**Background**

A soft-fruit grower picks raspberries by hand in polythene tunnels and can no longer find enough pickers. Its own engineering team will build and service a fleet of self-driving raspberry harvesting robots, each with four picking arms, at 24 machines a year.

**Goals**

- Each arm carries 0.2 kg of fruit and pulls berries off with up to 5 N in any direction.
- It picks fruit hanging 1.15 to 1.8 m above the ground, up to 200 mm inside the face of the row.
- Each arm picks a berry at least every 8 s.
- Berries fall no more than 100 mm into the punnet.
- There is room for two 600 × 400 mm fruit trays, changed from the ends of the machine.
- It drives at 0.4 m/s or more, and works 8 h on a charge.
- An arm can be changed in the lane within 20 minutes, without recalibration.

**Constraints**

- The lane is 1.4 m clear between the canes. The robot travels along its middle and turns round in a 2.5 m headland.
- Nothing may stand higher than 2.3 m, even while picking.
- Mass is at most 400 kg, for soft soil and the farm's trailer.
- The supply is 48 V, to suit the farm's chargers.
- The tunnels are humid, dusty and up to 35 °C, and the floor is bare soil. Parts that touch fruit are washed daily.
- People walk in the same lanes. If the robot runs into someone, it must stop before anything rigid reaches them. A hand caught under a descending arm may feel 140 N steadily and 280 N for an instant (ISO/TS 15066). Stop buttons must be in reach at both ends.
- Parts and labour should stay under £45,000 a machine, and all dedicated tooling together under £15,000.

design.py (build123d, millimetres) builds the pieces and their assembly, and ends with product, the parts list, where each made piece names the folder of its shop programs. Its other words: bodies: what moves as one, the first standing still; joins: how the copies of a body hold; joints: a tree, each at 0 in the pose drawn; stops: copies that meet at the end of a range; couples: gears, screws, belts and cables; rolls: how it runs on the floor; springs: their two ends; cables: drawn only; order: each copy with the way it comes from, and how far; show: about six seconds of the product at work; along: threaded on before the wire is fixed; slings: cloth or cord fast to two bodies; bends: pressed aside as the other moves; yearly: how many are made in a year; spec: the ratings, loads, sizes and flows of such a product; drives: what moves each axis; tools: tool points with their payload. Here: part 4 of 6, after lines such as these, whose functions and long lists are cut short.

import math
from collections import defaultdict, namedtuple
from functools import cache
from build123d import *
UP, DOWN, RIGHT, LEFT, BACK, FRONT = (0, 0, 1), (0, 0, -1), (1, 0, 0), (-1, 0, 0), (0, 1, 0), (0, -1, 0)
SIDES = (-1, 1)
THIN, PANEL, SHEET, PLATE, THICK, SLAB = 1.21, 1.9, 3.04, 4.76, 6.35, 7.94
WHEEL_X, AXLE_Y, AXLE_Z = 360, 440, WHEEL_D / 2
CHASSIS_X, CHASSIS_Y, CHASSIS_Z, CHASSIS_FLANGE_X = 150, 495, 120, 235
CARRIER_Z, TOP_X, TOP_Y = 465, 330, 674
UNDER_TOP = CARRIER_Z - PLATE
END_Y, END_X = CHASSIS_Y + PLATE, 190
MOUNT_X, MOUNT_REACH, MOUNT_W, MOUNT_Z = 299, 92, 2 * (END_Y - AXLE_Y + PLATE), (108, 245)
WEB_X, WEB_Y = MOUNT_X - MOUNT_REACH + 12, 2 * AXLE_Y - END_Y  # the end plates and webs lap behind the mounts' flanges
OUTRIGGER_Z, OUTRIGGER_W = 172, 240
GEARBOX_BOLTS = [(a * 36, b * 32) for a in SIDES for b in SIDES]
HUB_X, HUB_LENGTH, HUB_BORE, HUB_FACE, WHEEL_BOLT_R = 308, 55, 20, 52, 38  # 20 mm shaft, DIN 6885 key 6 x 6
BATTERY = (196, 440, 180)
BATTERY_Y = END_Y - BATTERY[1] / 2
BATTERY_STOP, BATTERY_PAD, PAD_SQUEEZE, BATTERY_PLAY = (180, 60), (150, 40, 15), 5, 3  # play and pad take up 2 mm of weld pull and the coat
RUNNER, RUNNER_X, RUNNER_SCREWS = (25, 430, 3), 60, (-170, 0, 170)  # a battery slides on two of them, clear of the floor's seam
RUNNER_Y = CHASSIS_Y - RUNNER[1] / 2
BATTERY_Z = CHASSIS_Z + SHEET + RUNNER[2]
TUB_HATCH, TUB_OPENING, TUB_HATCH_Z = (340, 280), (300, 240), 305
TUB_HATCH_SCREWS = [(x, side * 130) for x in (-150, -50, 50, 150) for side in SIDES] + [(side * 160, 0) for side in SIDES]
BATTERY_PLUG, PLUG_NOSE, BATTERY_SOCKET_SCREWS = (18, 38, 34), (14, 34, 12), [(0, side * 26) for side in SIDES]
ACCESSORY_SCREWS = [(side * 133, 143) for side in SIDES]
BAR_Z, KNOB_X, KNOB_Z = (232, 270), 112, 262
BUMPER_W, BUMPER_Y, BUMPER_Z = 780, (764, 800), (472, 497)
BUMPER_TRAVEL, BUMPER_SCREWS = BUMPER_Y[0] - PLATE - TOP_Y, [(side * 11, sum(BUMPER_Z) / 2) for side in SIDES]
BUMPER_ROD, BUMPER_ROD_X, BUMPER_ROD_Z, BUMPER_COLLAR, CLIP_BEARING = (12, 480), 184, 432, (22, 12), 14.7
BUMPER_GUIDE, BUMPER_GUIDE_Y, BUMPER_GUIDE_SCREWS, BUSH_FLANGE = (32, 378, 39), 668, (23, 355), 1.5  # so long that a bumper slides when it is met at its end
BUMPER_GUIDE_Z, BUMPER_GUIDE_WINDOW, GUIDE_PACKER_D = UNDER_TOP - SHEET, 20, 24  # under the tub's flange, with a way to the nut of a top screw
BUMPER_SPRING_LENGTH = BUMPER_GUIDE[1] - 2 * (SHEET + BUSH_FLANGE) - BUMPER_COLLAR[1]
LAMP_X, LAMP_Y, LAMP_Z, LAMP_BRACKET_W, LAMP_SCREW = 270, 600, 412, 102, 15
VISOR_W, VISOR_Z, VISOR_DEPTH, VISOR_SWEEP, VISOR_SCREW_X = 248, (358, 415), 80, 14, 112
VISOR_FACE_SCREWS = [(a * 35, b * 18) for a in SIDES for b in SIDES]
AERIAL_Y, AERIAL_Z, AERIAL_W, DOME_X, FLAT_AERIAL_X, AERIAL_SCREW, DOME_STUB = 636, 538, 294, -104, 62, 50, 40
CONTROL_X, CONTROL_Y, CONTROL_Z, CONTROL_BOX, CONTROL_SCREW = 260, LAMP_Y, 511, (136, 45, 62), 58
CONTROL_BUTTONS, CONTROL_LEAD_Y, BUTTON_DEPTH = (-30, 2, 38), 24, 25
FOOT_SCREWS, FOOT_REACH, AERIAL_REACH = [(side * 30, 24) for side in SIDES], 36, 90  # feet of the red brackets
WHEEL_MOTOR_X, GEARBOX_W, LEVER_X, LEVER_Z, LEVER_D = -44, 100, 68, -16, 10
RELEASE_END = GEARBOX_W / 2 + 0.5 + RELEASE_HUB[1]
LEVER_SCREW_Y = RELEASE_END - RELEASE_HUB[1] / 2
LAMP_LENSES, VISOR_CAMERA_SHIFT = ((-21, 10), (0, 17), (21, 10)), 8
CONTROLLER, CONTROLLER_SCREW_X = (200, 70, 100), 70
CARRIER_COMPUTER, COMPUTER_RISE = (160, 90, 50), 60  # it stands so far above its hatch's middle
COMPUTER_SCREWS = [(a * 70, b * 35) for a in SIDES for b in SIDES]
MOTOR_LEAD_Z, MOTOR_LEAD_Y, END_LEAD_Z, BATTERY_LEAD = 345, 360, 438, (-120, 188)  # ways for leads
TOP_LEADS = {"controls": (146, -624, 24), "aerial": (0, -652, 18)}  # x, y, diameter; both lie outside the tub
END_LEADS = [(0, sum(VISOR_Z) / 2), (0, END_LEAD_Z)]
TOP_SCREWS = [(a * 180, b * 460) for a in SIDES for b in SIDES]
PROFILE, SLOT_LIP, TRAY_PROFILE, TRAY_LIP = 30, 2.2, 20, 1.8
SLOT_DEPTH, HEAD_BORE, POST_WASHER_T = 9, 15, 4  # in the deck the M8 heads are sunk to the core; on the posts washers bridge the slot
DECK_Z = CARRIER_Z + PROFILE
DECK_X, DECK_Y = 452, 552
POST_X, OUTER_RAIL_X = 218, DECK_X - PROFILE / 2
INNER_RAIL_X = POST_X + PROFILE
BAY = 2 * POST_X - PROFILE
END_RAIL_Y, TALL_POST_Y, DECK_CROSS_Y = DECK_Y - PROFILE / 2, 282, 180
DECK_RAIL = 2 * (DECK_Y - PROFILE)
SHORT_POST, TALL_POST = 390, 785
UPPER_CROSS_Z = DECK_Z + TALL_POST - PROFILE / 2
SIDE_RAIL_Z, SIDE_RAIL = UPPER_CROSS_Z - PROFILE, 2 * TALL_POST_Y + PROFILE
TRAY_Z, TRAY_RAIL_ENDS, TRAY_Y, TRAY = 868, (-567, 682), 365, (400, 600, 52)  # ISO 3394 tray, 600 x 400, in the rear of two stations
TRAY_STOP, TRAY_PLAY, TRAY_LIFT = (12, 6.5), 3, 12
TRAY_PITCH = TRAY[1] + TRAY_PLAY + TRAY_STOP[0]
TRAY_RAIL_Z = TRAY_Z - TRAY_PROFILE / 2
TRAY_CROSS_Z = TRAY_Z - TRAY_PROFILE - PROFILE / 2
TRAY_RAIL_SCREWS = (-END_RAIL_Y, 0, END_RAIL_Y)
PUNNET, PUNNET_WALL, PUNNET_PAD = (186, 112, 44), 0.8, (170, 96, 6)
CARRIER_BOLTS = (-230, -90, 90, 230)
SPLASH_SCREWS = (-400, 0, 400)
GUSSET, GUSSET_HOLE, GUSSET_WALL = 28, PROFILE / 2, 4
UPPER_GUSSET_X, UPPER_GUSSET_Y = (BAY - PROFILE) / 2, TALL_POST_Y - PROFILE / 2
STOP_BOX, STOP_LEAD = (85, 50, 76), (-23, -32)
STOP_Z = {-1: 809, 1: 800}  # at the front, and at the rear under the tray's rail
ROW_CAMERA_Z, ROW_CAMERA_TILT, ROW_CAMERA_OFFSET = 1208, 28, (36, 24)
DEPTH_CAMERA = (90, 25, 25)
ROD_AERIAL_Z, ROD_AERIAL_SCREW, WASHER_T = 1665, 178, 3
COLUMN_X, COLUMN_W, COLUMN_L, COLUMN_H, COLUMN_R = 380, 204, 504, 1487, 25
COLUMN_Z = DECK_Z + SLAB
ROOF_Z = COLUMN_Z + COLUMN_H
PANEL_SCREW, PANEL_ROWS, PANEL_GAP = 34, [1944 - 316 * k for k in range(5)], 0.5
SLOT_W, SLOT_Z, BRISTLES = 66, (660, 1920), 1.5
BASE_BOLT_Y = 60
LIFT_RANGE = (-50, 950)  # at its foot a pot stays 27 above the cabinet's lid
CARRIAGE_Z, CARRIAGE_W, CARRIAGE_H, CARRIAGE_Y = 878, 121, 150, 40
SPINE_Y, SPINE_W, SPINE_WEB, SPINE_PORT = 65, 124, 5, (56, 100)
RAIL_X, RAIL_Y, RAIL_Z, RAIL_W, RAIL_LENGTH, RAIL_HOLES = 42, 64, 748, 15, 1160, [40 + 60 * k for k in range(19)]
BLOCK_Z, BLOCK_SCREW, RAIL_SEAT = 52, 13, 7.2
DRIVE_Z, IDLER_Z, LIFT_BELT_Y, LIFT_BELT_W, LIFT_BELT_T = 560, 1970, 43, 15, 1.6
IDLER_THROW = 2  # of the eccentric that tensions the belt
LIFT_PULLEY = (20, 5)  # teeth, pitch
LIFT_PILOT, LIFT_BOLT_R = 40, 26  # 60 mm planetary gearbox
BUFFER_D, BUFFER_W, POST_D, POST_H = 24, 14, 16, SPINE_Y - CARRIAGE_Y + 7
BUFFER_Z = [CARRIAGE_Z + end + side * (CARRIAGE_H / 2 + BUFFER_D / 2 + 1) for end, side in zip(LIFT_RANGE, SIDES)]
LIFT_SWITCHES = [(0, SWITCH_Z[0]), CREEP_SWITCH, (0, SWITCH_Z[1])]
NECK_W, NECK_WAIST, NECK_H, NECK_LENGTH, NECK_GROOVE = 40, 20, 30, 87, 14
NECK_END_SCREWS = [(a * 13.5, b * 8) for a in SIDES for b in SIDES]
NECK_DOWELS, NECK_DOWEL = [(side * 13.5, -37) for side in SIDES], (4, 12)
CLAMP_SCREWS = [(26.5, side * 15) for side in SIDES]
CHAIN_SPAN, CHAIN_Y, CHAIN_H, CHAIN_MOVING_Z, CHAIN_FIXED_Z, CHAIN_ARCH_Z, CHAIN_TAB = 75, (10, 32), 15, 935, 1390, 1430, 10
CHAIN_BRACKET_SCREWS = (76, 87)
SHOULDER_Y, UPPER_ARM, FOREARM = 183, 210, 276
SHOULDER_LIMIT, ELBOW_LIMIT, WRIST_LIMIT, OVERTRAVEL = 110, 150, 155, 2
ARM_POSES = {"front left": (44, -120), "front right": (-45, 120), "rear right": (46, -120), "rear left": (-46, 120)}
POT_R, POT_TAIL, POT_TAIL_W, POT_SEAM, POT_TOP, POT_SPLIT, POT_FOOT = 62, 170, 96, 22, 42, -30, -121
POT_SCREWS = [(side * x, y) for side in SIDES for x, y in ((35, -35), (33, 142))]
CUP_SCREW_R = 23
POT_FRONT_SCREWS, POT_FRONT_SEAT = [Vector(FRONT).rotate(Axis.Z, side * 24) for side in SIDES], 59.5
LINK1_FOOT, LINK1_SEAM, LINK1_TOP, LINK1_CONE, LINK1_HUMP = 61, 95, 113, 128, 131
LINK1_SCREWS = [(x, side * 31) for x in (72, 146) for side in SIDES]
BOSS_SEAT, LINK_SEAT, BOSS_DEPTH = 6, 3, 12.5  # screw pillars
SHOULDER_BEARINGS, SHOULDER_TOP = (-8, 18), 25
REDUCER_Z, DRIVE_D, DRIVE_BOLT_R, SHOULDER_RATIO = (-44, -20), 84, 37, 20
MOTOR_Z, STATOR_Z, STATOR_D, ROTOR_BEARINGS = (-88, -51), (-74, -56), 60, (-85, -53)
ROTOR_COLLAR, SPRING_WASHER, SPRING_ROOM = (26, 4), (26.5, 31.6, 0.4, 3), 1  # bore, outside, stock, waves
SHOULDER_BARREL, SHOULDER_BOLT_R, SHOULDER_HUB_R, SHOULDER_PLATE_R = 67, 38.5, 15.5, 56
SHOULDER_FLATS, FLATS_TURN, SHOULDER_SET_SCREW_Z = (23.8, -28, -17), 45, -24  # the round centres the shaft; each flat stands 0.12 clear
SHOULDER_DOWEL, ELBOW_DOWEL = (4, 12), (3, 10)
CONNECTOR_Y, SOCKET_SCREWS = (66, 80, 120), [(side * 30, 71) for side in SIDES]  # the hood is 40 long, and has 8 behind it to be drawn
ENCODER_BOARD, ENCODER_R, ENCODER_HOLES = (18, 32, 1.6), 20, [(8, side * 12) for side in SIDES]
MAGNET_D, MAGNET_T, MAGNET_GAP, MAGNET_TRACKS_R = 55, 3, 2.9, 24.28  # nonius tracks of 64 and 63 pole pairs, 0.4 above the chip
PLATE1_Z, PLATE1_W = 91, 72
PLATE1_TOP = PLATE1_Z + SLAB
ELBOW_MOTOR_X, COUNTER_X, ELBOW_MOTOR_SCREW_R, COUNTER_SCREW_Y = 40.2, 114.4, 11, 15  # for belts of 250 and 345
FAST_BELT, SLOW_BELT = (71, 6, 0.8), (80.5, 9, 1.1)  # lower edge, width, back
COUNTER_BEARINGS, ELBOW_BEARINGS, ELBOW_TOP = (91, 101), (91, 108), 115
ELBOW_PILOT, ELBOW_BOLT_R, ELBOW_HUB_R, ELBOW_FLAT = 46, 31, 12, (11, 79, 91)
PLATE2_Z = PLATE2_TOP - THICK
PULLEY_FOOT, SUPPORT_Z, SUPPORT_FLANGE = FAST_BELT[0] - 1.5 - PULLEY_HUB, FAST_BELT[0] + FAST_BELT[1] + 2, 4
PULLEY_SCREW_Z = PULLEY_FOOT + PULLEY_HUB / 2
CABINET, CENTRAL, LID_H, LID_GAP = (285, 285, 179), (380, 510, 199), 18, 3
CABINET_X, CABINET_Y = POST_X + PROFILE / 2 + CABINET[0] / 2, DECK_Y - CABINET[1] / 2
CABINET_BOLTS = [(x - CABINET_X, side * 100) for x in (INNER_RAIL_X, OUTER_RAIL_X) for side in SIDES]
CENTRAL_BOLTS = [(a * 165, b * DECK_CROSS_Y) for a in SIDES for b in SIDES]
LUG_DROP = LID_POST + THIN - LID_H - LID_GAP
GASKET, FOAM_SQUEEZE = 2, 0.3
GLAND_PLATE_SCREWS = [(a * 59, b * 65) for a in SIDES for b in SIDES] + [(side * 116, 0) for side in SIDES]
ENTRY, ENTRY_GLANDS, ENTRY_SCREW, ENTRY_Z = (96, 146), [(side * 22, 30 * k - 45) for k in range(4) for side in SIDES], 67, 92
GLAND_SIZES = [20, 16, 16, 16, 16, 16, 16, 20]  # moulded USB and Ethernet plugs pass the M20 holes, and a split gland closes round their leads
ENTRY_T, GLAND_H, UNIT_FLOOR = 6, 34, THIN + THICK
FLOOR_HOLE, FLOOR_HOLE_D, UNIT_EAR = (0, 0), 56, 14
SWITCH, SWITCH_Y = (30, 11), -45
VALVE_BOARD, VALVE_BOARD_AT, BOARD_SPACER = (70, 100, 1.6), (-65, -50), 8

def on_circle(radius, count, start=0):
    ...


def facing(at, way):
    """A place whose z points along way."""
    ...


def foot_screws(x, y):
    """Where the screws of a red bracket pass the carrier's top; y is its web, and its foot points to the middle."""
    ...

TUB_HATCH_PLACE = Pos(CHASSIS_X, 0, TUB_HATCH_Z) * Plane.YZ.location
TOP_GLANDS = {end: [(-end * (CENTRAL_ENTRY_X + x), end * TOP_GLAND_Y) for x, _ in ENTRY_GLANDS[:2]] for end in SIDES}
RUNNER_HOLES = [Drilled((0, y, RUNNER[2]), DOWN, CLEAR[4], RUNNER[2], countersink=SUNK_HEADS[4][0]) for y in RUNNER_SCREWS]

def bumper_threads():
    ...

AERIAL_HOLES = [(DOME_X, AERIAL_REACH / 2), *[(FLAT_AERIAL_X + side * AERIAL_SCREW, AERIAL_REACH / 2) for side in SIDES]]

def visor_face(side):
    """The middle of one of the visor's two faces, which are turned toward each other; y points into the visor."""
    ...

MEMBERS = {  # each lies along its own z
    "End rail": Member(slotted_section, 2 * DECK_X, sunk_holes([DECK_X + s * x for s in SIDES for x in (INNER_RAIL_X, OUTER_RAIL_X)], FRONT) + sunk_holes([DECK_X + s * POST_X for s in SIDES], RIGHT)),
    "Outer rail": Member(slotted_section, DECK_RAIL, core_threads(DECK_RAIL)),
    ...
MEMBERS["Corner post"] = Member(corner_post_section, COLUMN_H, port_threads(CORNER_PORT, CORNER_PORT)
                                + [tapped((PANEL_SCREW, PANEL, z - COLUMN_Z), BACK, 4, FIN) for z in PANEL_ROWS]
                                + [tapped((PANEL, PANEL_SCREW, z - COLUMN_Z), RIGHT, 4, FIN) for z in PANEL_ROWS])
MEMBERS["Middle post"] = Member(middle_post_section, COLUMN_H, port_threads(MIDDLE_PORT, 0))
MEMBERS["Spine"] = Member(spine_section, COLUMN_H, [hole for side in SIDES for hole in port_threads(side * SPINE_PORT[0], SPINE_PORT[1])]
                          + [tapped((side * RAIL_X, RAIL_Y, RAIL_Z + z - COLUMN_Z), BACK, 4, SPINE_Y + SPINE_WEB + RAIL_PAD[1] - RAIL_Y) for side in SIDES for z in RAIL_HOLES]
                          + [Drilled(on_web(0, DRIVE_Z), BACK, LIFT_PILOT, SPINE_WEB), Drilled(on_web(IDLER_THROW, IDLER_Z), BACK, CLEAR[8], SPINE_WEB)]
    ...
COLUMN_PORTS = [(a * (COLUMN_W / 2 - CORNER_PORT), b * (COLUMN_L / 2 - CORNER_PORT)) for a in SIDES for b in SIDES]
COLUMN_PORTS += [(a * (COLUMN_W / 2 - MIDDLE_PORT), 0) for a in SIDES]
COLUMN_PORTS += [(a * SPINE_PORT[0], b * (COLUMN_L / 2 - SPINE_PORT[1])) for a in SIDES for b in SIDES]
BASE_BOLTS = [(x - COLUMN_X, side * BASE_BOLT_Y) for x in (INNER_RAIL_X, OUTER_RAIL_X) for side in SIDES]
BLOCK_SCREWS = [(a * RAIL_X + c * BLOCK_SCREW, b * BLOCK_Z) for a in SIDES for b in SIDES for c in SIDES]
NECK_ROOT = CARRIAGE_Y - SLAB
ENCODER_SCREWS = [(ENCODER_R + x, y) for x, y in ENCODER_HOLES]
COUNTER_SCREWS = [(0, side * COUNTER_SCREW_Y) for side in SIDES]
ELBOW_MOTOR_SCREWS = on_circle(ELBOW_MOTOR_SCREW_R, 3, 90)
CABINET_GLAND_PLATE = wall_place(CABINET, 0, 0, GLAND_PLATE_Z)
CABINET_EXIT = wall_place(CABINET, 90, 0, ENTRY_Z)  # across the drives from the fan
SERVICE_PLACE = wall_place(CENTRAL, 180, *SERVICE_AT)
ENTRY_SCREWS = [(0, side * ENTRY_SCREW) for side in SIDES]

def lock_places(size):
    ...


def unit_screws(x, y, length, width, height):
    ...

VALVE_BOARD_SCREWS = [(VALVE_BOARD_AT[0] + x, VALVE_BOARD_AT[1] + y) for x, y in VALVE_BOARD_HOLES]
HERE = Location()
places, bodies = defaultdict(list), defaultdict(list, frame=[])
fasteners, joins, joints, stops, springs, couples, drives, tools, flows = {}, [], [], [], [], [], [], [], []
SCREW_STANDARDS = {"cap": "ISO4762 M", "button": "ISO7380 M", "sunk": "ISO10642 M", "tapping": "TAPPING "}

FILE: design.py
# Machine screws without an insert nut, set screws and the shafts' locknuts are set with medium thread locker.


class Bench:
    """Lays copies down in one frame and on one body, and notes the order in which they go in."""

    def __init__(self, frame=HERE, body="frame", steps=None):
        self.frame, self.body, self.steps = frame, body, [] if steps is None else steps

    def on(self, place=HERE, body=None):
        return Bench(self.frame * place, body or self.body, self.steps)

    def aside(self, place=HERE, body=None):
        return Bench(self.frame * place, body or self.body)

    def point(self, at=(0, 0, 0)):
        return [round(v, 3) for v in (self.frame * Pos(at)).position]

    def way(self, way):
        return [round(v, 5) for v in (self.frame * Pos(way)).position - self.frame.position]

    def copy(self, name, place=HERE, body=None):
        places[name].append(self.frame * place)
        bodies[body or self.body].append(f"{name}-{len(places[name])}")
        return bodies[body or self.body][-1]

    def step(self, copies, way=UP, travel=60, **how):
        self.steps.append({"put": copies, **(how or {"from": self.way(way), "travel": travel})})
        return copies

    def put(self, name, place=HERE, way=UP, travel=60, body=None, **how):
        return self.step([self.copy(name, place, body)], way, travel, **how)[0]

    def put_all(self, name, where, way=UP, travel=60):
        return self.step([self.copy(name, place) for place in where], way, travel)

    def fit(self, group, way=UP, travel=60, **how):
        name = f"{group.steps[0].get('group') or group.steps[0]['put'][0]} group"
        self.steps.append({"group": name, "steps": group.steps})
        self.step([f"@{name}"], way, travel, **how)

    def screws(self, kind, d, length, heads, way=UP, sunk=0):
        """Screws whose heads bear at these points, and that come from that side, down a hole so deep."""
        name = f"{kind.capitalize()} screw {'' if kind == 'tapping' else 'M'}{d}x{length}"
        fasteners[name] = {"bought": f"{SCREW_STANDARDS[kind]}{d}x{length}", "finish": "stainless steel"}
        return self.put_all(name, [facing(at, way) for at in heads], way, length + sunk + 4)

    def nuts(self, d, seats, way=UP):
        return self.put_all(f"Insert nut M{d}", [facing(at, way) for at in seats], way, 20)

    def bearing(self, size, z, turning_body, way=UP):
        """Its outer ring sits in this bench's body."""
        rings = [self.copy(f"Bearing {size} outer", Pos(0, 0, z)), self.copy(f"Bearing {size} inner", Pos(0, 0, z), turning_body)]
        return self.step(rings, way)

    def bearing_pair(self, size, zs, spacer, turning_body):
        """Two bearings with a spacer between their inner rings; gives the outer rings."""
        lower, _ = self.bearing(size, zs[0], turning_body, DOWN)
        self.put(spacer, body=turning_body)
        return lower, self.bearing(size, zs[1], turning_body)[0]

    def joint(self, name, moves, at=(0, 0, 0), axis=UP, kind="hinge", **more):
        joints.append({"name": name, "type": kind, "on": self.body, "moves": moves, "at": self.point(at), "axis": self.way(axis), **more})


def join(how, first, *others):
    joins.extend([first, other, how] for other in others)


def level(points, z):
    return [(x, y, z) for x, y in points]


def lying(at, along, x_way):
    return Plane(at, x_way, along).location


UPRIGHT, FLIPPED = Rot(90, 0, 0), Rot(180, 0, 0)  # UPRIGHT turns a piece's z to -y, and its y up


def build_wheel(chassis, side, end):
    """Gearmotor, hub and wheel; the bench's x points out along the axle."""
    name = f"{'front' if end < 0 else 'rear'} {'left' if side < 0 else 'right'} wheel"
    axle = chassis.on(Pos(side * MOUNT_X, end * AXLE_Y, AXLE_Z) * Rot(0, 0, 90 - 90 * side))
    release = axle.on(Pos(-LEVER_X, 0, LEVER_Z), f"{name} release")
    *motor, cam = axle.step([axle.copy("Wheel gearmotor"), axle.copy("Wheel gearmotor shaft", body=name), release.copy("Release shaft")], DOWN, 260)
    axle.screws("cap", 8, 20, [(0, y, z) for y, z in GEARBOX_BOLTS], RIGHT)
    outward = side * end
    release.put("Release lever", lying((0, outward * RELEASE_END, 0), (0, outward, 0), RIGHT), (0, outward, 0))
    release.put("Set screw M4x4", facing((0, outward * LEVER_SCREW_Y, -LEVER_D / 2 - 4), DOWN), DOWN, 12)
    axle.joint(release.body, release.body, (-LEVER_X, 0, LEVER_Z), BACK, range=[0, 90], holds_by=[motor[0], cam])  # the cam has a rest at either end
    hub = axle.on(lying((HUB_X - MOUNT_X, 0, 0), RIGHT, UP), name)
    hub.put("Wheel hub", travel=90)
    hub.put("Hub washer", Pos(0, 0, HUB_LENGTH))
    hub.screws("cap", 8, 20, [(0, 0, HUB_LENGTH + 3)])
    middle = Pos(0, 0, WHEEL_X - HUB_X)
    _, tyre = hub.step([hub.copy("Rim", middle), hub.copy("Tyre", middle * Rot(90 - 90 * side, 0, 180))], travel=120)
    hub.screws("cap", 8, 12, level(on_circle(WHEEL_BOLT_R, 4, 45), HUB_FACE + 3))
    chassis.joint(name, name, (side * WHEEL_X, end * AXLE_Y, AXLE_Z), LEFT)
    drives.append({"joint": name, "by": motor, "rated": 75, "peak": 150, "speed": 180, "brake": True})
    return [name, tyre]


def build_bumper(chassis, name, top):
    """A switching edge on two sprung rods, seen at the front."""
    sliding, back = chassis.on(body=name), PLATE - BUMPER_Y[0]
    seats = (SHEET - BUMPER_GUIDE_Y, BUMPER_GUIDE[1] - SHEET - BUMPER_GUIDE_Y)
    for side in SIDES:
        x = side * BUMPER_ROD_X
        unit = chassis.aside(Pos(x, 0, BUMPER_ROD_Z))
        guide = unit.put("Bumper guide", Pos(0, -BUMPER_GUIDE_Y, BUMPER_GUIDE_Z - BUMPER_ROD_Z) * Rot(0, 180, 0))
        bushes = [unit.put("Clip bearing", facing((0, y, 0), way), way, 20) for y, way in zip(seats, (BACK, FRONT))]
        join("snap", guide, *bushes)
        unit.put("Guide packer", Pos(0, BUMPER_GUIDE_SCREWS[0] - BUMPER_GUIDE_Y, BUMPER_GUIDE_Z - BUMPER_ROD_Z), travel=20)
        chassis.fit(unit, path=[chassis.way((0, 0, -20)), chassis.way((0, -BUMPER_GUIDE[1] - 20, 0))])
        chassis.screws("button", 5, 20, [(x, y - BUMPER_GUIDE_Y, CARRIER_Z) for y in BUMPER_GUIDE_SCREWS])
        chassis.nuts(5, [(x, y - BUMPER_GUIDE_Y, BUMPER_GUIDE_Z - SHEET) for y in BUMPER_GUIDE_SCREWS], DOWN)
        axis = sliding.on(lying((x, seats[0] + BUSH_FLANGE, BUMPER_ROD_Z), BACK, DOWN))
        collar = axis.put("Set collar", way=RIGHT)
        spring = axis.put("Bumper spring", Pos(0, 0, BUMPER_COLLAR[1]), RIGHT, 40, chassis.body)
        springs.append({"copy": spring, "from": [name, axis.point((0, 0, BUMPER_COLLAR[1]))], "to": [chassis.body, axis.point((0, 0, BUMPER_COLLAR[1] + BUMPER_SPRING_LENGTH))]})
        sliding.put("Bumper rod", facing((x, back, BUMPER_ROD_Z), BACK), FRONT, BUMPER_ROD[1] + 10)
        axis.put("Set screw M6x6", facing((BUMPER_ROD[0] / 2 + 6, 0, BUMPER_COLLAR[1] / 2), RIGHT), RIGHT, 12)
    bar = sliding.aside()
    bar.put("Bumper", Rot(0, 0, 180))
    brackets = bar.put_all("Bumper bracket", [Pos(side * BUMPER_ROD_X, back, 0) * UPRIGHT for side in SIDES], BACK)
    bar.screws("button", 5, 12, [(x, back, z) for x, z in bumper_threads()], BACK)
    chassis.fit(bar, FRONT)
    sliding.screws("button", 6, 16, [(side * BUMPER_ROD_X, -BUMPER_Y[0], BUMPER_ROD_Z) for side in SIDES], FRONT)
    chassis.joint(name, name, (0, -BUMPER_GUIDE_Y, BUMPER_ROD_Z), BACK, "slide", range=[0, BUMPER_TRAVEL])
    stops.extend([{"joint": name, "at": 0, "between": [collar, bushes[0]]}, {"joint": name, "at": BUMPER_TRAVEL, "between": [brackets[-1], top]}])


def build_tub_hatches(chassis):
    """They go on last, when all is plugged in behind them."""
    for turn, name in ((0, "Tub hatch"), (180, "Computer hatch")):
        wall = chassis.on(Rot(0, 0, turn) * TUB_HATCH_PLACE)
        wall.put("Tub hatch seal")
        hatch = wall.aside(Pos(0, 0, GASKET * (1 - FOAM_SQUEEZE)))
        hatch.put(name)
        if turn:
            hatch.put("Carrier computer", Pos(0, COMPUTER_RISE, 0), DOWN)
            hatch.on(Pos(0, COMPUTER_RISE, 0)).screws("button", 4, 10, level(COMPUTER_SCREWS, SHEET))
        wall.fit(hatch, travel=120)
        wall.screws("button", 4, 10, level(TUB_HATCH_SCREWS, GASKET * (1 - FOAM_SQUEEZE) + SHEET))


def build_carrier_end(chassis, front, runners):
    """What both ends share, seen at the front."""
    join("rests", chassis.put("Battery", Pos(0, -BATTERY_Y, BATTERY_Z), FRONT, 460), *runners)  # and the bar presses it against its pad
    chassis.put("Battery bar", Pos(0, -END_Y, 0) * UPRIGHT, FRONT)
    chassis.put_all("Knob", [Pos(side * KNOB_X, -END_Y - PLATE, KNOB_Z) * UPRIGHT for side in SIDES], FRONT)
    inlet = chassis.on(Pos(BATTERY_LEAD[0], -END_Y, BATTERY_LEAD[1]) * UPRIGHT)
    socket = inlet.put("Battery socket")
    inlet.screws("button", 4, 8, level(BATTERY_SOCKET_SCREWS, 3))
    join("press", socket, inlet.put("Battery plug", Pos(0, 0, 3)))  # its sprung contacts grip
    chassis.screws("button", 6, 8, [(x, -END_Y, z) for x, z in ACCESSORY_SCREWS], FRONT)
    visor = chassis.aside(Pos(0, -END_Y, sum(VISOR_Z) / 2))
    visor.put("Visor")
    for side in SIDES:
        face = visor.on(visor_face(side) * Pos(-side * VISOR_CAMERA_SHIFT, 0, 0))
        face.put("Depth camera", Pos(0, 3, 0), BACK, 25, path=[face.way((0, 1, 0)), visor.way((0, 80, 0))])
        face.screws("button", 3, 8, [(0, 0, 0)], FRONT)
        face.screws("tapping", 2.9, 6.5, [(x, 0, z) for x, z in VISOR_FACE_SCREWS], FRONT)
    chassis.fit(visor, FRONT, 240)
    chassis.screws("cap", 5, 12, [(side * VISOR_SCREW_X, -END_Y - 6, sum(VISOR_Z) / 2) for side in SIDES], FRONT)
    for side in SIDES:
        lamp = chassis.aside(Pos(side * LAMP_X, -LAMP_Y, LAMP_Z))
        lamp.put("Lamp bracket", Pos(0, 0, UNDER_TOP - LAMP_Z) * Rot(0, 180, 0))
        lamp.step([lamp.copy("Lamp"), lamp.copy("Lamp lens")], FRONT)
        lamp.screws("button", 4, 10, [(s * LAMP_SCREW, SHEET, 0) for s in SIDES], BACK)
        chassis.fit(lamp, FRONT, 160)
        shared = front and side > 0  # the control bracket's foot lies over this one
        chassis.screws("button", 5, 20 if shared else 16, level(foot_screws(side * LAMP_X, -LAMP_Y), CARRIER_Z + SHEET * shared))
        chassis.nuts(5, level(foot_screws(side * LAMP_X, -LAMP_Y), UNDER_TOP - SHEET), DOWN)


def build_carrier(floor):
    chassis = floor.aside()
    halves = [chassis.put("Chassis side", Rot(0, 0, turn), way, 200) for turn, way in ((0, RIGHT), (180, LEFT))]
    join("weld", *halves)  # MIG seams, as on the whole chassis
    ends, bulkheads, backs, stop_plates = [], [], [], []
    for turn in (0, 180):
        half = chassis.on(Rot(0, 0, turn))
        ends.append(half.put("Chassis end", Pos(0, -CHASSIS_Y, 0) * UPRIGHT, FRONT))
        join("weld", ends[-1], *halves, *half.put_all("Nut M8", [facing((side * KNOB_X, -CHASSIS_Y, KNOB_Z), BACK) for side in SIDES], BACK, 20))
        bulkheads.append(half.put("Bulkhead", Pos(0, -WEB_Y, 0) * UPRIGHT, travel=350))
        join("weld", bulkheads[-1], *halves)
        backs.append(half.on(Pos(0, BATTERY[1] - END_Y + BATTERY_PAD[2] - PAD_SQUEEZE + PLATE, CHASSIS_Z + SHEET) * UPRIGHT))
        stop_plates.append(backs[-1].put("Battery stop", way=BACK, travel=350))
        join("weld", stop_plates[-1], *halves)
    for turn, wall in zip((0, 180), halves):
        half = chassis.on(Rot(0, 0, turn))
        for end in SIDES:
            outrigger = half.put("Outrigger", Pos(CHASSIS_X, end * AXLE_Y, OUTRIGGER_Z), RIGHT, 160)
            web = half.put("Axle web", Pos(0, end * WEB_Y + PLATE * (end > 0), 0) * UPRIGHT, RIGHT, 160)
            mount = half.put("Motor mount", Pos(MOUNT_X, end * AXLE_Y, AXLE_Z), RIGHT, 120)
            plate = ends[(end > 0) != bool(turn)]
            join("weld", outrigger, wall, web, plate)
            join("weld", mount, outrigger, web, plate)
            join("weld", web, wall)
    for turn, wall, end, bulkhead in zip((0, 180), halves, ends, bulkheads):
        half = chassis.on(Rot(0, 0, turn))
        join("snap", wall, *half.put_all("Wall bush", [facing((CHASSIS_X, side * MOTOR_LEAD_Y, MOTOR_LEAD_Z), RIGHT) for side in SIDES], RIGHT))
        join("snap", end, *half.put_all("Bush 24", [facing((x, -END_Y, z), FRONT) for x, z in END_LEADS], FRONT))
        join("snap", bulkhead, half.put("Bush 24", facing((BATTERY_LEAD[0], -WEB_Y - PLATE, BATTERY_LEAD[1]), FRONT), FRONT, 20))
    for stop, plate in zip(backs, stop_plates):
        join("glue", plate, stop.put("Battery pad", Pos(0, BATTERY_STOP[1] / 2, PLATE)))  # it is self-adhesive
    runners = {end: [] for end in SIDES}
    for end in SIDES:
        for side in SIDES:
            strip = chassis.on(Pos(side * RUNNER_X, end * RUNNER_Y, CHASSIS_Z + SHEET))
            runners[end].append(strip.put("Battery runner", path=[(0, 0, 10), (0, end * (RUNNER[1] + 20), 0)]))
            strip.screws("sunk", 4, 8, [hole.at for hole in RUNNER_HOLES])
    top = chassis.put("Carrier top", Pos(0, 0, UNDER_TOP), travel=80)
    chassis.put_all("Cable gland", [Pos(x, y, CARRIER_Z) for pair in TOP_GLANDS.values() for x, y in pair], travel=20)
    join("snap", top, *[chassis.put(f"Bush {d}", Pos(x, y, CARRIER_Z)) for x, y, d in TOP_LEADS.values()])
    chassis.screws("button", 5, 16, level(TOP_SCREWS, CARRIER_Z))
    chassis.nuts(5, level(TOP_SCREWS, UNDER_TOP - SHEET), DOWN)
    wheels = [build_wheel(chassis, side, end) for end in SIDES for side in SIDES]
    for turn, name in ((0, "front bumper"), (180, "rear bumper")):
        build_bumper(chassis.on(Rot(0, 0, turn)), name, top)
    station = chassis.aside(Pos(CONTROL_X, -CONTROL_Y, CONTROL_Z))
    station.put("Control bracket", Pos(0, 0, CARRIER_Z - CONTROL_Z))
    station.put("Control box", way=FRONT)
    station.screws("button", 4, 10, [(side * CONTROL_SCREW, SHEET, 0) for side in SIDES], BACK)
    for name, x in zip(("Off button", "On button", "Stop button"), CONTROL_BUTTONS):
        station.put(name, Pos(x, -CONTROL_BOX[1], 0) * UPRIGHT, FRONT)
    chassis.fit(station)
    for end in SIDES:
        build_carrier_end(chassis.on(Rot(0, 0, 90 + 90 * end)), end < 0, runners[end])
    lift = TUB_HATCH_Z - TUB_OPENING[1] / 2 - CHASSIS_Z + 5
    chassis.put("Wheel controller", Pos(0, 0, CHASSIS_Z + SHEET), path=[(0, 0, lift), (TOP_X + CONTROLLER[0], 0, 0)])
    chassis.screws("cap", 6, 12, [(side * CONTROLLER_SCREW_X, 0, CHASSIS_Z) for side in SIDES], DOWN)
    build_tub_hatches(chassis)
    floor.fit(chassis)
    return wheels


def slot_nuts(bench, d, points, face, along, travel):
    """Nuts that are slid into a slot from the profile's end; face is the way that the slot opens."""
    bench.put_all(f"Slot nut M{d}", [lying(at, face, along) for at in points], along, travel)


def core_screws(bench, mouths, way, length=40):
    """Each goes through one profile into the core of the next."""
    bench.screws("button", 8, length, [Vector(at) - Vector(way) * SLOT_DEPTH for at in mouths], way, SLOT_DEPTH)


def build_frame(floor):
    deck, middle = floor.aside(), CARRIER_Z + PROFILE / 2
    for turn in (0, 180):
        half = deck.on(Rot(0, 0, turn))
        inner = half.aside()
        inner.put("Inner rail", lying((POST_X, -DECK_RAIL / 2, middle), BACK, RIGHT))
        ys = sorted([side * BASE_BOLT_Y for side in SIDES] + [end * CABINET_Y + y for end in SIDES for _, y in CABINET_BOLTS[:2]])
        slot_nuts(inner, 6, [(INNER_RAIL_X, y, DECK_Z) for y in ys], UP, BACK, DECK_RAIL + 20)
        slot_nuts(inner, 8, [(POST_X, y, CARRIER_Z) for y in CARRIER_BOLTS], DOWN, BACK, DECK_RAIL)
        half.fit(inner, RIGHT)
        if not turn:
            for end in SIDES:
                deck.put("Cross rail", lying((-BAY / 2, end * DECK_CROSS_Y, middle), RIGHT, UP), LEFT)
                slot_nuts(deck, 6, [(x, y, DECK_Z) for x, y in CENTRAL_BOLTS if y * end > 0], UP, LEFT, BAY)
        core_screws(half, [(INNER_RAIL_X + PROFILE / 2, end * DECK_CROSS_Y, middle) for end in SIDES], RIGHT, 70)
    for turn in (0, 180):
        half = deck.on(Rot(0, 0, turn))
        half.put("End rail", lying((-DECK_X, -END_RAIL_Y, middle), RIGHT, UP), FRONT)
        core_screws(half, [(side * INNER_RAIL_X, -DECK_Y, middle) for side in SIDES], FRONT)
        slot_nuts(half, 6, [(side * (BAY / 2 - GUSSET_HOLE), -END_RAIL_Y, DECK_Z) for side in SIDES], UP, RIGHT, 2 * DECK_X)
    for turn in (0, 180):
        half = deck.on(Rot(0, 0, turn))
        outer = half.aside()
        outer.put("Outer rail", lying((OUTER_RAIL_X, -DECK_RAIL / 2, middle), BACK, RIGHT))
        slot_nuts(outer, 6, [(OUTER_RAIL_X, y, DECK_Z) for y in ys], UP, BACK, DECK_RAIL + 20)
        slot_nuts(outer, 6, [(OUTER_RAIL_X, y, CARRIER_Z) for y in SPLASH_SCREWS], DOWN, BACK, DECK_RAIL)
        half.fit(outer, RIGHT)
        for end in SIDES:
            core_screws(half, [(OUTER_RAIL_X, end * DECK_Y, middle)], (0, end, 0))
    for side in SIDES:
        x, inward = side * POST_X, (-side, 0, 0)
        posts = [("Short post", end * END_RAIL_Y) for end in SIDES] + [("Tall post", end * TALL_POST_Y) for end in SIDES] + [("Centre post", 0)]
        for name, y in posts:
            post = deck.aside()
            post.put(name, Pos(x, y, DECK_Z))
            heights = {"Short post": [DECK_Z + GUSSET_HOLE, TRAY_RAIL_Z], "Tall post": [SIDE_RAIL_Z], "Centre post": [TRAY_RAIL_Z, SIDE_RAIL_Z] + [ROD_AERIAL_Z - ROD_AERIAL_SCREW] * (side > 0)}[name]
            slot_nuts(post, 6, [(side * BAY / 2, y, z) for z in heights], inward, UP, MEMBERS[name].length)
            outer_z = ROW_CAMERA_Z if name == "Tall post" else STOP_Z[side] if y == side * END_RAIL_Y else None
            if outer_z:
                end = math.copysign(1, y)
                slot_nuts(post, 6, [(x, y + end * PROFILE / 2, outer_z)], (0, end, 0), UP, 100)
            deck.fit(post)
            core_screws(deck, [(x, y, CARRIER_Z)], DOWN)
        for end in SIDES:
            deck.put("Gusset", Pos(side * BAY / 2, end * END_RAIL_Y, DECK_Z) * Rot(0, 0, 90 + 90 * side))
            deck.screws("button", 6, 12, [(side * (BAY / 2 - GUSSET_HOLE), end * END_RAIL_Y, DECK_Z + GUSSET_WALL)])
            deck.screws("button", 6, 12, [(side * (BAY / 2 - GUSSET_WALL), end * END_RAIL_Y, DECK_Z + GUSSET_HOLE)], inward)
    for y, z in ((-TALL_POST_Y, UPPER_CROSS_Z), (TALL_POST_Y, UPPER_CROSS_Z), (0, TRAY_CROSS_Z)):
        rail = deck.aside()
        rail.put("Cross rail", lying((-BAY / 2, y, z), RIGHT, UP))
        if y:
            end = math.copysign(1, y)
            slot_nuts(rail, 6, [(side * UPPER_GUSSET_X, end * UPPER_GUSSET_Y, z) for side in SIDES], (0, -end, 0), RIGHT, BAY)
        deck.fit(rail, FRONT)
        for side in SIDES:
            face, outward = POST_X + PROFILE / 2, (side, 0, 0)
            deck.put("Washer M8", facing((side * face, y, z), outward), outward, 10)
            deck.screws("button", 8, 50, [(side * (face + POST_WASHER_T), y, z)], outward)
    floor.fit(deck)
    floor.screws("cap", 8, 16, [(side * POST_X, y, UNDER_TOP - SHEET) for side in SIDES for y in CARRIER_BOLTS], DOWN)


def build_tray_stops(floor):
    """Each is slid along its rail's slot and clamped; the two stations share the middle ones."""
    for y in (TRAY_Y + k * TRAY_PITCH for k in (-1.5, -0.5, 0.5)):
        for side in SIDES:
            stop = floor.aside(Pos(side * (BAY - TRAY_PROFILE) / 2, y, TRAY_Z))
            stop.put("Tray stop")
            stop.screws("button", 5, 12, [(0, 0, TRAY_STOP[1])])
            stop.put("Slot nut M5", Rot(0, 0, 90), DOWN, 10)
            floor.fit(stop, BACK, TRAY_RAIL_ENDS[1] - y + 20)


def build_rails(floor):
    for side in SIDES:
        inward = (-side, 0, 0)
        for name, size, start, z, ys, length in (("Side rail", PROFILE, -SIDE_RAIL / 2, SIDE_RAIL_Z, (-TALL_POST_Y, 0, TALL_POST_Y), 40), ("Tray rail", TRAY_PROFILE, TRAY_RAIL_ENDS[0], TRAY_RAIL_Z, TRAY_RAIL_SCREWS, 30)):
            face = BAY / 2 - size
            floor.put(name, lying((side * (BAY - size) / 2, start, z), BACK, RIGHT), inward)
            floor.put_all("Washer M6", [facing((side * face, y, z), inward) for y in ys], inward, 20)
            floor.screws("button", 6, length, [(side * (face - WASHER_T), y, z) for y in ys], inward)
        for end in SIDES:  # a gusset on the side rail stiffens each upper corner
            corner = floor.on(Pos(side * UPPER_GUSSET_X, end * UPPER_GUSSET_Y, SIDE_RAIL_Z + PROFILE / 2) * Rot(0, 0, -90 * end))
            slot_nuts(corner, 6, [(GUSSET_HOLE, 0, 0)], UP, LEFT, 80)
            corner.put("Gusset")
            corner.screws("button", 6, 12, [(GUSSET_HOLE, 0, GUSSET_WALL)])
            corner.screws("button", 6, 12, [(GUSSET_WALL, 0, GUSSET_HOLE)], RIGHT)

def build_aerials(floor):
    """Their plate reaches over the deck's end rail, so they follow the frame."""
    mast = floor.aside(Pos(0, -AERIAL_Y, CARRIER_Z))
    mast.put("Aerial bracket")
    top, middle = AERIAL_Z - CARRIER_Z, AERIAL_REACH / 2 + 5
    mast.put("Dome aerial", Pos(DOME_X, middle, top))
    mast.put("Flat aerial", Pos(FLAT_AERIAL_X, middle, top))
    mast.screws("button", 5, 12, [(x, middle, top - SHEET) for x, _ in AERIAL_HOLES[1:]], DOWN)
    mast.put("Aerial stub", Pos(DOME_X, middle, top - SHEET) * FLIPPED, DOWN, 20)
    floor.fit(mast)
    feet = foot_screws(0, -AERIAL_Y)
    floor.screws("button", 5, 16, level(feet, UNDER_TOP), DOWN)
    floor.nuts(5, level(feet, CARRIER_Z + SHEET))


def build_fittings(floor):
    build_aerials(floor)
    build_tray_stops(floor)
    for side in SIDES:
        rail_x = side * (BAY - TRAY_PROFILE) / 2
        for end, y in zip(SIDES, TRAY_RAIL_ENDS):
            floor.put("Tray sensor", Pos(rail_x - side * 13, y, TRAY_RAIL_Z) * Rot(0, 0, 90 + 90 * end), (0, end, 0))
            floor.screws("button", 5, 12, [(rail_x, y + end * 4, TRAY_RAIL_Z)], (0, end, 0))
            join("press", floor.put("End cap", Pos(side * POST_X, end * END_RAIL_Y, DECK_Z + SHORT_POST), travel=20), f"Short post-{2 + side + (end > 0)}")  # its peg has crush ribs
            mount = floor.aside(row_camera_frame(side, end))
            mount.put("Camera mount" if side == end else "Mirrored camera mount")
            x, y = ROW_CAMERA_OFFSET
            mount.put("Depth camera", Pos(-x, -y, 0) * Rot(0, 0, -90) * Rot(0, 90, 0), LEFT)
            mount.screws("button", 3, 8, [(DEPTH_CAMERA[1] - x + 3, -y, 0)], RIGHT)
            floor.fit(mount, (0, end, 0))
            floor.on(row_camera_frame(side, end)).screws("button", 6, 12, [(0, -4, 0)], FRONT, 36)
    for end, z in STOP_Z.items():
        half = floor.on(Rot(0, 0, 90 + 90 * end))
        half.put("Splash plate", Pos(0, 0, CARRIER_Z - PANEL), DOWN, 30)
        half.screws("button", 6, 10, [(OUTER_RAIL_X, y, CARRIER_Z - PANEL) for y in SPLASH_SCREWS], DOWN)
        stop = half.on(Pos(-POST_X, -DECK_Y, z))
        stop.put("Stop box", way=FRONT)
        stop.screws("button", 6, 12, [(0, -4, 0)], FRONT)
        stop.put("Stop button", Pos(0, -STOP_BOX[1], 0) * UPRIGHT, FRONT)
    floor.put("Rod aerial", Pos(BAY / 2, 0, ROD_AERIAL_Z), LEFT)
    floor.screws("button", 6, 12, [(BAY / 2 - 4, 0, ROD_AERIAL_Z - ROD_AERIAL_SCREW)], LEFT)
    load = floor.aside(Pos(0, TRAY_Y, TRAY_Z))
    tray = load.put("Tray")
    for place in [Pos(side * (PUNNET[0] / 2 + 4), k * (PUNNET[1] + 4), 3) for k in range(-2, 3) for side in SIDES]:
        punnet = load.put("Punnet", place)
        join("rests", punnet, tray)
        join("glue", punnet, load.put("Punnet pad", place * Pos(0, 0, PUNNET_WALL)))  # the punnets come with it
    floor.fit(load, path=[(0, 0, TRAY_LIFT), (0, TRAY[1] + 60, 0)])
    join("rests", tray, "Tray rail-1", "Tray rail-2")  # it is lifted over its stops to be changed


def row_camera_frame(side, end):
    """The mirrored mount is turned over for the other side."""
    turn = -ROW_CAMERA_TILT if side != end else ROW_CAMERA_TILT
    return Pos(side * POST_X, end * (TALL_POST_Y + PROFILE / 2), ROW_CAMERA_Z) * Rot(0, 0, 90 + 90 * end) * Rot(0, turn + 180 * (side != end), 0)


def lift_frame(name):
    end, side = (SIDES[word in name] for word in ("rear", "right"))
    return Pos(side * COLUMN_X, end * COLUMN_L / 2, 0) * Rot(0, 0, 90 + 90 * end)


def build_lift(column, name):
    spine = Bench(lift_frame(name))
    carriage, pulley, idler = (f"{name} {part}" for part in ("carriage", "lift pulley", "idler"))
    back, riding = SPINE_Y + SPINE_WEB, spine.on(body=carriage)
    spine.put("Spine", Pos(0, 0, COLUMN_Z))
    for side in SIDES:
        guide = spine.on(Pos(side * RAIL_X, RAIL_Y, 0))
        _, *blocks = guide.step([guide.copy("Guide rail", Pos(0, 0, RAIL_Z)), *[guide.copy("Guide block", Pos(0, 0, CARRIAGE_Z + s * BLOCK_Z), carriage) for s in SIDES]], FRONT)
        guide.screws("cap", 4, 14, [(0, -RAIL_SEAT, RAIL_Z + z) for z in RAIL_HOLES], FRONT)
        guide.steps[-1]["aside"] = {slid: [0, 0, 8 * s] for slid, s in zip(blocks, SIDES)}  # the blocks are slid off the screw holes
    for z in BUFFER_Z:
        stop = spine.on(Pos(0, SPINE_Y, z) * UPRIGHT)
        join("press", stop.put("Stop post"), stop.put("Buffer", Pos(0, 0, POST_H - BUFFER_W)))  # the sleeve is stretched over the post
    spine.screws("cap", 8, 16, [(0, back, z) for z in BUFFER_Z], BACK)
    spine.put_all("Limit switch", [Pos(x, SPINE_Y, z) * UPRIGHT for x, z in LIFT_SWITCHES], FRONT)
    spine.put_all("Switch nut", [facing((x, back, z), BACK) for x, z in LIFT_SWITCHES], BACK, 25)
    flange = Pos(0, back, DRIVE_Z) * UPRIGHT
    motor = spine.step([spine.copy("Lift motor", flange), spine.copy("Lift motor shaft", flange, pulley)], BACK)
    spine.screws("cap", 5, 12, [(x, SPINE_Y, DRIVE_Z + z) for x, z in on_circle(LIFT_BOLT_R, 4, 45)], FRONT)
    low, high = (spine.on(Pos(0, LIFT_BELT_Y + LIFT_BELT_W, z) * UPRIGHT) for z in (DRIVE_Z, IDLER_Z))
    driver = low.put("Lift pulley", body=pulley)
    low.put("Set screw M4x4", facing((0, 13, LIFT_BELT_W / 2), BACK), BACK, 12, pulley)
    _, wheel = high.step([high.copy("Idler hub"), high.copy("Idler wheel", body=idler)])
    high.screws("cap", 8, 40, [(IDLER_THROW, 0, LIFT_BELT_W + 3)])
    spine.nuts(8, [(IDLER_THROW, back, IDLER_Z)], BACK)
    belt = low.put("Lift belt", Rot(0, 0, 90), in_place="wound")
    slide = riding.aside(Pos(0, 0, CARRIAGE_Z))
    slide.put("Carriage", Pos(0, CARRIAGE_Y, 0) * UPRIGHT)
    neck = slide.put("Neck", Pos(0, NECK_ROOT, 0), FRONT)
    join("press", neck, *slide.put_all("Neck dowel", [Pos(at) for at in level(NECK_DOWELS, (NECK_H - NECK_DOWEL[1]) / 2 - 1)], travel=20))
    slide.screws("sunk", 5, 20, [(x, CARRIAGE_Y, z) for x, z in NECK_END_SCREWS], BACK)
    clamp = slide.put("Belt clamp", Pos(0, CARRIAGE_Y, 0), BACK)
    slide.screws("tapping", 3.5, 19, [(x, NECK_ROOT, z) for x, z in CLAMP_SCREWS], FRONT)
    spine.fit(slide, FRONT)
    riding.screws("cap", 4, 12, [(x, NECK_ROOT, CARRIAGE_Z + z) for x, z in BLOCK_SCREWS], FRONT)
    fixed_z = CHAIN_FIXED_Z - CHAIN_TAB
    spine.put("Chain bracket", Pos(0, 0, fixed_z), RIGHT)
    spine.screws("button", 4, 6, [(SPINE_W / 2 + PANEL, y, fixed_z) for y in CHAIN_BRACKET_SCREWS], RIGHT)
    slings.append([spine.put("Drag chain", way=FRONT), "frame", carriage])  # a chain that rolls over in one plane
    spine.screws("button", 4, 10, [(CHAIN_SPAN, NECK_ROOT - 2, fixed_z)], FRONT)
    spine.nuts(4, [(CHAIN_SPAN, NECK_ROOT + PANEL, fixed_z)], BACK)
    riding.screws("button", 4, 8, [(0, NECK_ROOT - 2, CHAIN_MOVING_Z - CHAIN_TAB)], FRONT)
    column.fit(spine)
    spine.joint(f"{name} lift", carriage, (0, CARRIAGE_Y, CARRIAGE_Z), kind="slide", range=list(LIFT_RANGE))
    low.joint(pulley, pulley)
    high.joint(idler, idler)
    couples.append({"follows": pulley, "drive": f"{name} lift", "ratio": 360 / math.prod(LIFT_PULLEY), "between": [clamp, driver], "belt": belt})
    couples.append({"follows": idler, "drive": pulley, "between": [wheel, driver], "belt": belt})
    # Its drive gives no more than the motor's rated current, and a quarter of that downward: with the weight, 113 N. While the creep switch or the encoder says that
    # the pot is near the lid, it holds the way down to 100 mm/s, reached at a gap of 138. A hand then meets 255 N for an instant, momentum included (ISO/TS 15066: 280, and 140 for good).
    drives.append({"joint": f"{name} lift", "by": motor, "rated": 180, "peak": 180, "speed": 500, "brake": True})
    return neck


def build_column(floor, side, names):
    column = floor.aside(Pos(side * COLUMN_X, 0, 0) * Rot(0, 0, 90 - 90 * side))
    column.put("Column base", Pos(0, 0, DECK_Z))
    necks = [build_lift(column, name) for name in names]
    for turn, (a, b) in enumerate(((-1, -1), (1, -1), (1, 1), (-1, 1))):
        column.put("Corner post", Pos(a * COLUMN_W / 2, b * COLUMN_L / 2, COLUMN_Z) * Rot(0, 0, 90 * turn))
    column.put_all("Middle post", [Rot(0, 0, turn) * Pos(-COLUMN_W / 2, 0, COLUMN_Z) for turn in (0, 180)])
    column.screws("sunk", 6, 20, level(COLUMN_PORTS, DECK_Z), DOWN)
    floor.fit(column, (side, 0, 0), 260)
    column = floor.on(column.frame)
    column.screws("cap", 6, 16, level(BASE_BOLTS, COLUMN_Z))
    for name, neck in zip(names, necks):
        end = floor.on(lift_frame(name))
        for a in SIDES:
            end.put("Side panel", lying((a * COLUMN_W / 2 - PANEL * (a > 0), 0, 0), RIGHT, BACK), travel=COLUMN_H + 10)
            end.screws("button", 4, 6, [(a * COLUMN_W / 2, PANEL_SCREW, z) for z in PANEL_ROWS], (a, 0, 0))
        front = end.aside()
        panel = front.put("End panel", Pos(0, PANEL, 0) * UPRIGHT)
        for place in (HERE, Pos(0, 2 * PANEL + BRISTLES, 0) * Rot(0, 0, 180)):
            brush = front.put("Slot brush", place, BACK)
            join("glue", panel, brush)  # its backing is self-adhesive
            bends.append([brush, neck])  # its bristles are drawn as one strip
        end.fit(front, FRONT, 100)
        end.screws("button", 4, 6, [(a * (COLUMN_W / 2 - PANEL_SCREW), 0, z) for a in SIDES for z in PANEL_ROWS], FRONT)


def build_roof(floor):
    floor.put("Roof", Pos(0, 0, ROOF_Z))
    floor.screws("button", 6, 20, [(side * COLUMN_X + x, y, ROOF_Z + PLATE) for side in SIDES for x, y in COLUMN_PORTS])
    floor.screws("button", 8, 25, [(side * POST_X, 0, ROOF_Z + PLATE) for side in SIDES])


def floor_bush_place(cabinet):
    """In each cabinet it is turned to face the lift."""
    return Pos(*FLOOR_HOLE, UNIT_FLOOR) * Rot(0, 0, 180 * (cabinet.position.X * cabinet.position.Y > 0))


def build_cabinet(floor, place, size, names, entries, vents, units, bolts, way):
    """A cabinet with all that it holds; names are those of its box, plate, seal and lid."""
    box = floor.aside(place)
    shell = box.put(names[0])
    for turn in (0, 180):
        wall = box.on(Rot(0, 0, turn))
        join("weld", shell, wall.put("Lock lug", Pos(THIN - size[0] / 2, 0, size[2] - LUG_DROP - THICK)))
    plate = box.put(names[1], Pos(0, 0, THIN), travel=220)
    for entry in entries:
        box.on(entry).put("Cable entry")
        box.on(entry).screws("tapping", 3.5, 13, level(ENTRY_SCREWS, ENTRY_T))
        for name, d in (("Cable gland", 16), ("Split gland", 20)):
            box.on(entry).put_all(name, [Pos(*at, ENTRY_T) for at, hole in zip(ENTRY_GLANDS, GLAND_SIZES) if hole == d])
    for name, copies in sorted(units.items(), key=lambda unit: unit[1][0][-1]):  # the low ones first, which leaves room for the hand
        for unit in copies:
            box.put(name, Pos(*unit[:2], THIN + THICK), travel=200)
            box.screws("button", 4, 8, level(unit_screws(*unit), THIN + THICK + 3))
    if size is CABINET:
        join("snap", plate, box.put("Floor bush", floor_bush_place(place), travel=200))
        box.put_all("Board spacer", [Pos(at) for at in level(VALVE_BOARD_SCREWS, THIN + THICK)])
        box.put("Valve board", Pos(*VALVE_BOARD_AT, THIN + THICK + BOARD_SPACER), travel=200)
        box.screws("button", 3, 14, level(VALVE_BOARD_SCREWS, THIN + THICK + BOARD_SPACER + VALVE_BOARD[2]))
        join("snap", shell, box.on(CABINET_EXIT).put("Exit filter"))
        box.on(CABINET_GLAND_PLATE).put("Gland plate seal")
        cover = box.on(CABINET_GLAND_PLATE * Pos(0, 0, GASKET * (1 - FOAM_SQUEEZE)))
        cover.put("Gland plate")
        cover.screws("tapping", 3.5, 9.5, level(GLAND_PLATE_SCREWS, PANEL))
    else:
        join("snap", shell, box.on(SERVICE_PLACE).put("Service panel"))
    for vent in vents:
        fan = box.on(vent).put("Filter fan")
        join("snap", shell, fan)
        join("press", fan, box.on(vent).put("Fan switch", Pos(0, SWITCH_Y, 2)))  # it clips in
    box.put_all("Lid post", [Pos(at) for at in level(lock_places(size), size[2] - LUG_DROP)], travel=20)
    reach = 860 if size is CENTRAL else 320
    way_out = [(0, 0, GUSSET + 4), [reach * w for w in way]]
    floor.fit(box, path=way_out)
    box = floor.on(place)
    box.screws("cap", 6, 16, level(bolts, THIN + THICK), sunk=size[2] - 15)
    top = size[2] + LID_GAP + LID_H
    for name, at in ((names[2], Pos(0, 0, size[2])), (names[3], Pos(0, 0, top) * FLIPPED)):
        box.put(name, at, path=way_out)
    box.put_all("Escutcheon", [Pos(at) for at in level(lock_places(size), top)], travel=20)
    box.screws("cap", 6, 12, level(lock_places(size), top + 1.5))


def cabinet_frame(name):
    end, side = (SIDES[word in name] for word in ("rear", "right"))
    return Pos(side * CABINET_X, end * CABINET_Y, DECK_Z) * Rot(0, 0, 90 - 90 * side)


def build_shoulder(pot, name):
    link, rotor = f"{name} upper arm", f"{name} shoulder rotor"
    pot.put("Shoulder plate")
    housing = pot.put("Shoulder housing", way=DOWN)
    pot.screws("cap", 4, 16, level(on_circle(SHOULDER_BOLT_R, 4), SLAB))
    join("press", housing, *pot.bearing_pair("6807", SHOULDER_BEARINGS, "Shoulder spacer", link))
    board = pot.on(Rot(0, 0, 90))
    board.put("Encoder board", Pos(ENCODER_R, 0, SHOULDER_TOP))
    board.screws("button", 2.5, 6, level(ENCODER_SCREWS, SHOULDER_TOP + ENCODER_BOARD[2]))
    posed = Rot(0, 0, ARM_POSES[name][0] - 90)
    axle = pot.aside(posed, link)
    shaft = axle.put("Shoulder shaft")
    join("press", shaft, axle.put("Shoulder dowel", Pos(-SHOULDER_HUB_R, 0, PLATE1_Z - SHOULDER_DOWEL[1] / 2)))
    join("glue", shaft, axle.put("Shoulder magnet ring", Pos(0, 0, SHOULDER_TOP + MAGNET_GAP), DOWN, 70))  # up against the collar; its zero is taught at the stop
    pot.fit(axle)
    pot.put("Locknut M30", Pos(0, 0, SHOULDER_BEARINGS[0]) * FLIPPED, DOWN, body=link)
    flange = pot.on(posed * Rot(0, 0, FLATS_TURN), link)
    _, output, cam = pot.step([pot.copy("Reducer case"), flange.copy("Reducer output"), pot.copy("Reducer input", Pos(0, 0, REDUCER_Z[0] + 2.5), rotor)], DOWN)
    flange.put("Set screw M6x6", facing((SHOULDER_FLATS[0] / 2 + 6, 0, SHOULDER_SET_SCREW_Z), RIGHT), RIGHT, 35)
    motor = pot.aside()
    can = motor.put("Motor housing")
    motor.put("Spring washer", Pos(0, 0, ROTOR_BEARINGS[0] - SPRING_ROOM))  # the lower bearing floats on it
    stator = motor.put("Shoulder stator", Pos(0, 0, STATOR_Z[0]))
    join("glue", can, motor.put("Line funnel", Pos(0, 0, MOTOR_Z[0]), DOWN))
    spindle = motor.aside()
    tube, magnets = spindle.put("Rotor shaft", body=rotor), spindle.put("Shoulder rotor", Pos(0, 0, STATOR_Z[0] + 1), body=rotor)
    lower, upper = (spindle.bearing("6804", z, rotor, way) for z, way in zip(ROTOR_BEARINGS, (DOWN, UP)))
    motor.fit(spindle)
    join("glue", motor.put("Motor cap"), upper[0])
    pot.fit(motor, DOWN, 80)
    pot.screws("cap", 4, 45, level(on_circle(DRIVE_BOLT_R, 4, 45), MOTOR_Z[1] - 6), DOWN)
    join("glue", can, stator)
    join("glue", tube, magnets)
    join("press", tube, lower[1], upper[1])
    socket = pot.put("Arm socket", way=DOWN)
    pot.screws("button", 3, 12, level(SOCKET_SCREWS, SLAB))
    pot.put("Pot", way=DOWN, travel=130)
    pot.put("Pot lid", travel=100)
    pot.screws("tapping", 3.5, 25, level(POT_SCREWS, -BOSS_SEAT), DOWN)
    for way in POT_FRONT_SCREWS:
        pot.screws("button", 3, 10, [way * POT_FRONT_SEAT + (0, 0, SLAB / 2)], way)
    pot.put("Pot cup", way=DOWN, travel=70)
    pot.screws("cap", 3, 12, level(on_circle(CUP_SCREW_R, 3, -90), MOTOR_Z[0] - 4), DOWN)
    join("press", shaft, pot.put("V-ring 40", Pos(0, 0, POT_TOP), body=link))
    pot.joint(f"{name} shoulder", link, range=[side * SHOULDER_LIMIT - ARM_POSES[name][0] for side in SIDES])
    pot.joint(rotor, rotor)
    couples.append({"follows": rotor, "drive": f"{name} shoulder", "ratio": -SHOULDER_RATIO, "between": [cam, output], "unit": True})
    drives.append({"joint": f"{name} shoulder", "by": [stator, magnets], "rated": 8, "peak": 20, "speed": 180})
    return socket


def build_upper_arm(link, name):
    forearm, counter, rotor = (f"{name} {part}" for part in ("forearm", "countershaft", "elbow rotor"))
    link.put("Upper arm body")
    plate = link.aside()
    plate.put("Upper arm plate", Pos(0, 0, PLATE1_Z))
    elbow, middle, motor = (plate.on(Pos(x, 0, 0)) for x in (UPPER_ARM, COUNTER_X, ELBOW_MOTOR_X))
    housing = elbow.put("Elbow housing")
    elbow.screws("button", 3, 22, level(on_circle(ELBOW_BOLT_R, 4, 45), ELBOW_TOP))
    join("press", housing, *elbow.bearing_pair("6805", ELBOW_BEARINGS, "Elbow spacer", forearm))
    board = elbow.on(Rot(0, 0, 180))
    board.put("Encoder board", Pos(ENCODER_R, 0, ELBOW_TOP))
    board.screws("button", 2.5, 6, level(ENCODER_SCREWS, ELBOW_TOP + ENCODER_BOARD[2]))
    output = elbow.on(Rot(0, 0, ARM_POSES[name][1]), forearm)
    axle = output.aside()
    shaft = axle.put("Elbow shaft")
    join("press", shaft, axle.put("Elbow dowel", Pos(-ELBOW_HUB_R, 0, PLATE2_Z - ELBOW_DOWEL[1] / 2)))
    join("glue", shaft, axle.put("Elbow magnet ring", Pos(0, 0, ELBOW_TOP + MAGNET_GAP), DOWN))
    output.fit(axle)
    big = output.put("Elbow pulley", way=DOWN)
    output.put("Locknut M20", Pos(0, 0, ELBOW_FLAT[1]) * FLIPPED, DOWN)  # it clamps the pulley free of play
    sleeve = middle.put("Counter housing")
    middle.put_all("Washer M3", [Pos(at) for at in level(COUNTER_SCREWS, PLATE1_TOP + 3)], travel=10)
    middle.screws("button", 3, 10, level(COUNTER_SCREWS, PLATE1_TOP + 3.5))
    join("press", sleeve, *middle.bearing_pair("688", COUNTER_BEARINGS, "Counter spacer", counter))
    middle.put("Countershaft", body=counter)
    pinion = middle.put("Counter pinion", way=DOWN, body=counter)
    slow = middle.put("Elbow belt", Pos(0, 0, SLOW_BELT[0]), in_place="wound")
    wheel = middle.put("Counter wheel", way=DOWN, body=counter)
    middle.put("Counter washer", Pos(0, 0, FAST_BELT[0] - 2.5), DOWN, body=counter)
    middle.on(body=counter).screws("button", 3, 8, [(0, 0, FAST_BELT[0] - 2.5)], DOWN)
    drive = motor.step([motor.copy("Elbow motor", Pos(0, 0, PLATE1_TOP)), motor.copy("Elbow motor shaft", Pos(0, 0, PLATE1_TOP), rotor)])
    support = motor.aside()
    seat = support.put("Motor support")
    outer, inner = support.bearing("695", SUPPORT_Z, rotor, DOWN)
    join("press", seat, outer)
    join("glue", drive[1], inner)  # with retaining compound
    motor.fit(support, DOWN)
    motor.screws("cap", 3, 16, level(ELBOW_MOTOR_SCREWS, PLATE1_Z - SUPPORT_FLANGE), DOWN)
    small = motor.put("Motor pulley", way=DOWN, body=rotor)
    motor.put("Set screw M3x5", facing((0, 7, PULLEY_SCREW_Z), BACK), BACK, 8, rotor)
    fast = motor.put("Motor belt", Pos(0, 0, FAST_BELT[0]), in_place="wound")
    link.fit(plate)
    link.screws("cap", 4, 16, level(on_circle(SHOULDER_HUB_R, 4, 45), PLATE1_TOP))
    link.put("Upper arm lid", travel=80)
    link.screws("tapping", 3.5, 22, level(LINK1_SCREWS, PLATE1_Z - LINK_SEAT), DOWN)
    join("press", shaft, link.put("V-ring 32", Pos(UPPER_ARM, 0, LINK1_CONE), body=forearm))
    elbow.joint(f"{name} elbow", forearm, range=[side * ELBOW_LIMIT - ARM_POSES[name][1] for side in SIDES])
    middle.joint(counter, counter)
    motor.joint(rotor, rotor)
    couples.append({"follows": counter, "drive": f"{name} elbow", "between": [pinion, big], "belt": slow})
    couples.append({"follows": rotor, "drive": counter, "between": [small, wheel], "belt": fast})
    drives.append({"joint": f"{name} elbow", "by": drive, "rated": 3, "peak": 5, "speed": 180})  # 25:1; the controller limits the peak to what the belts bear
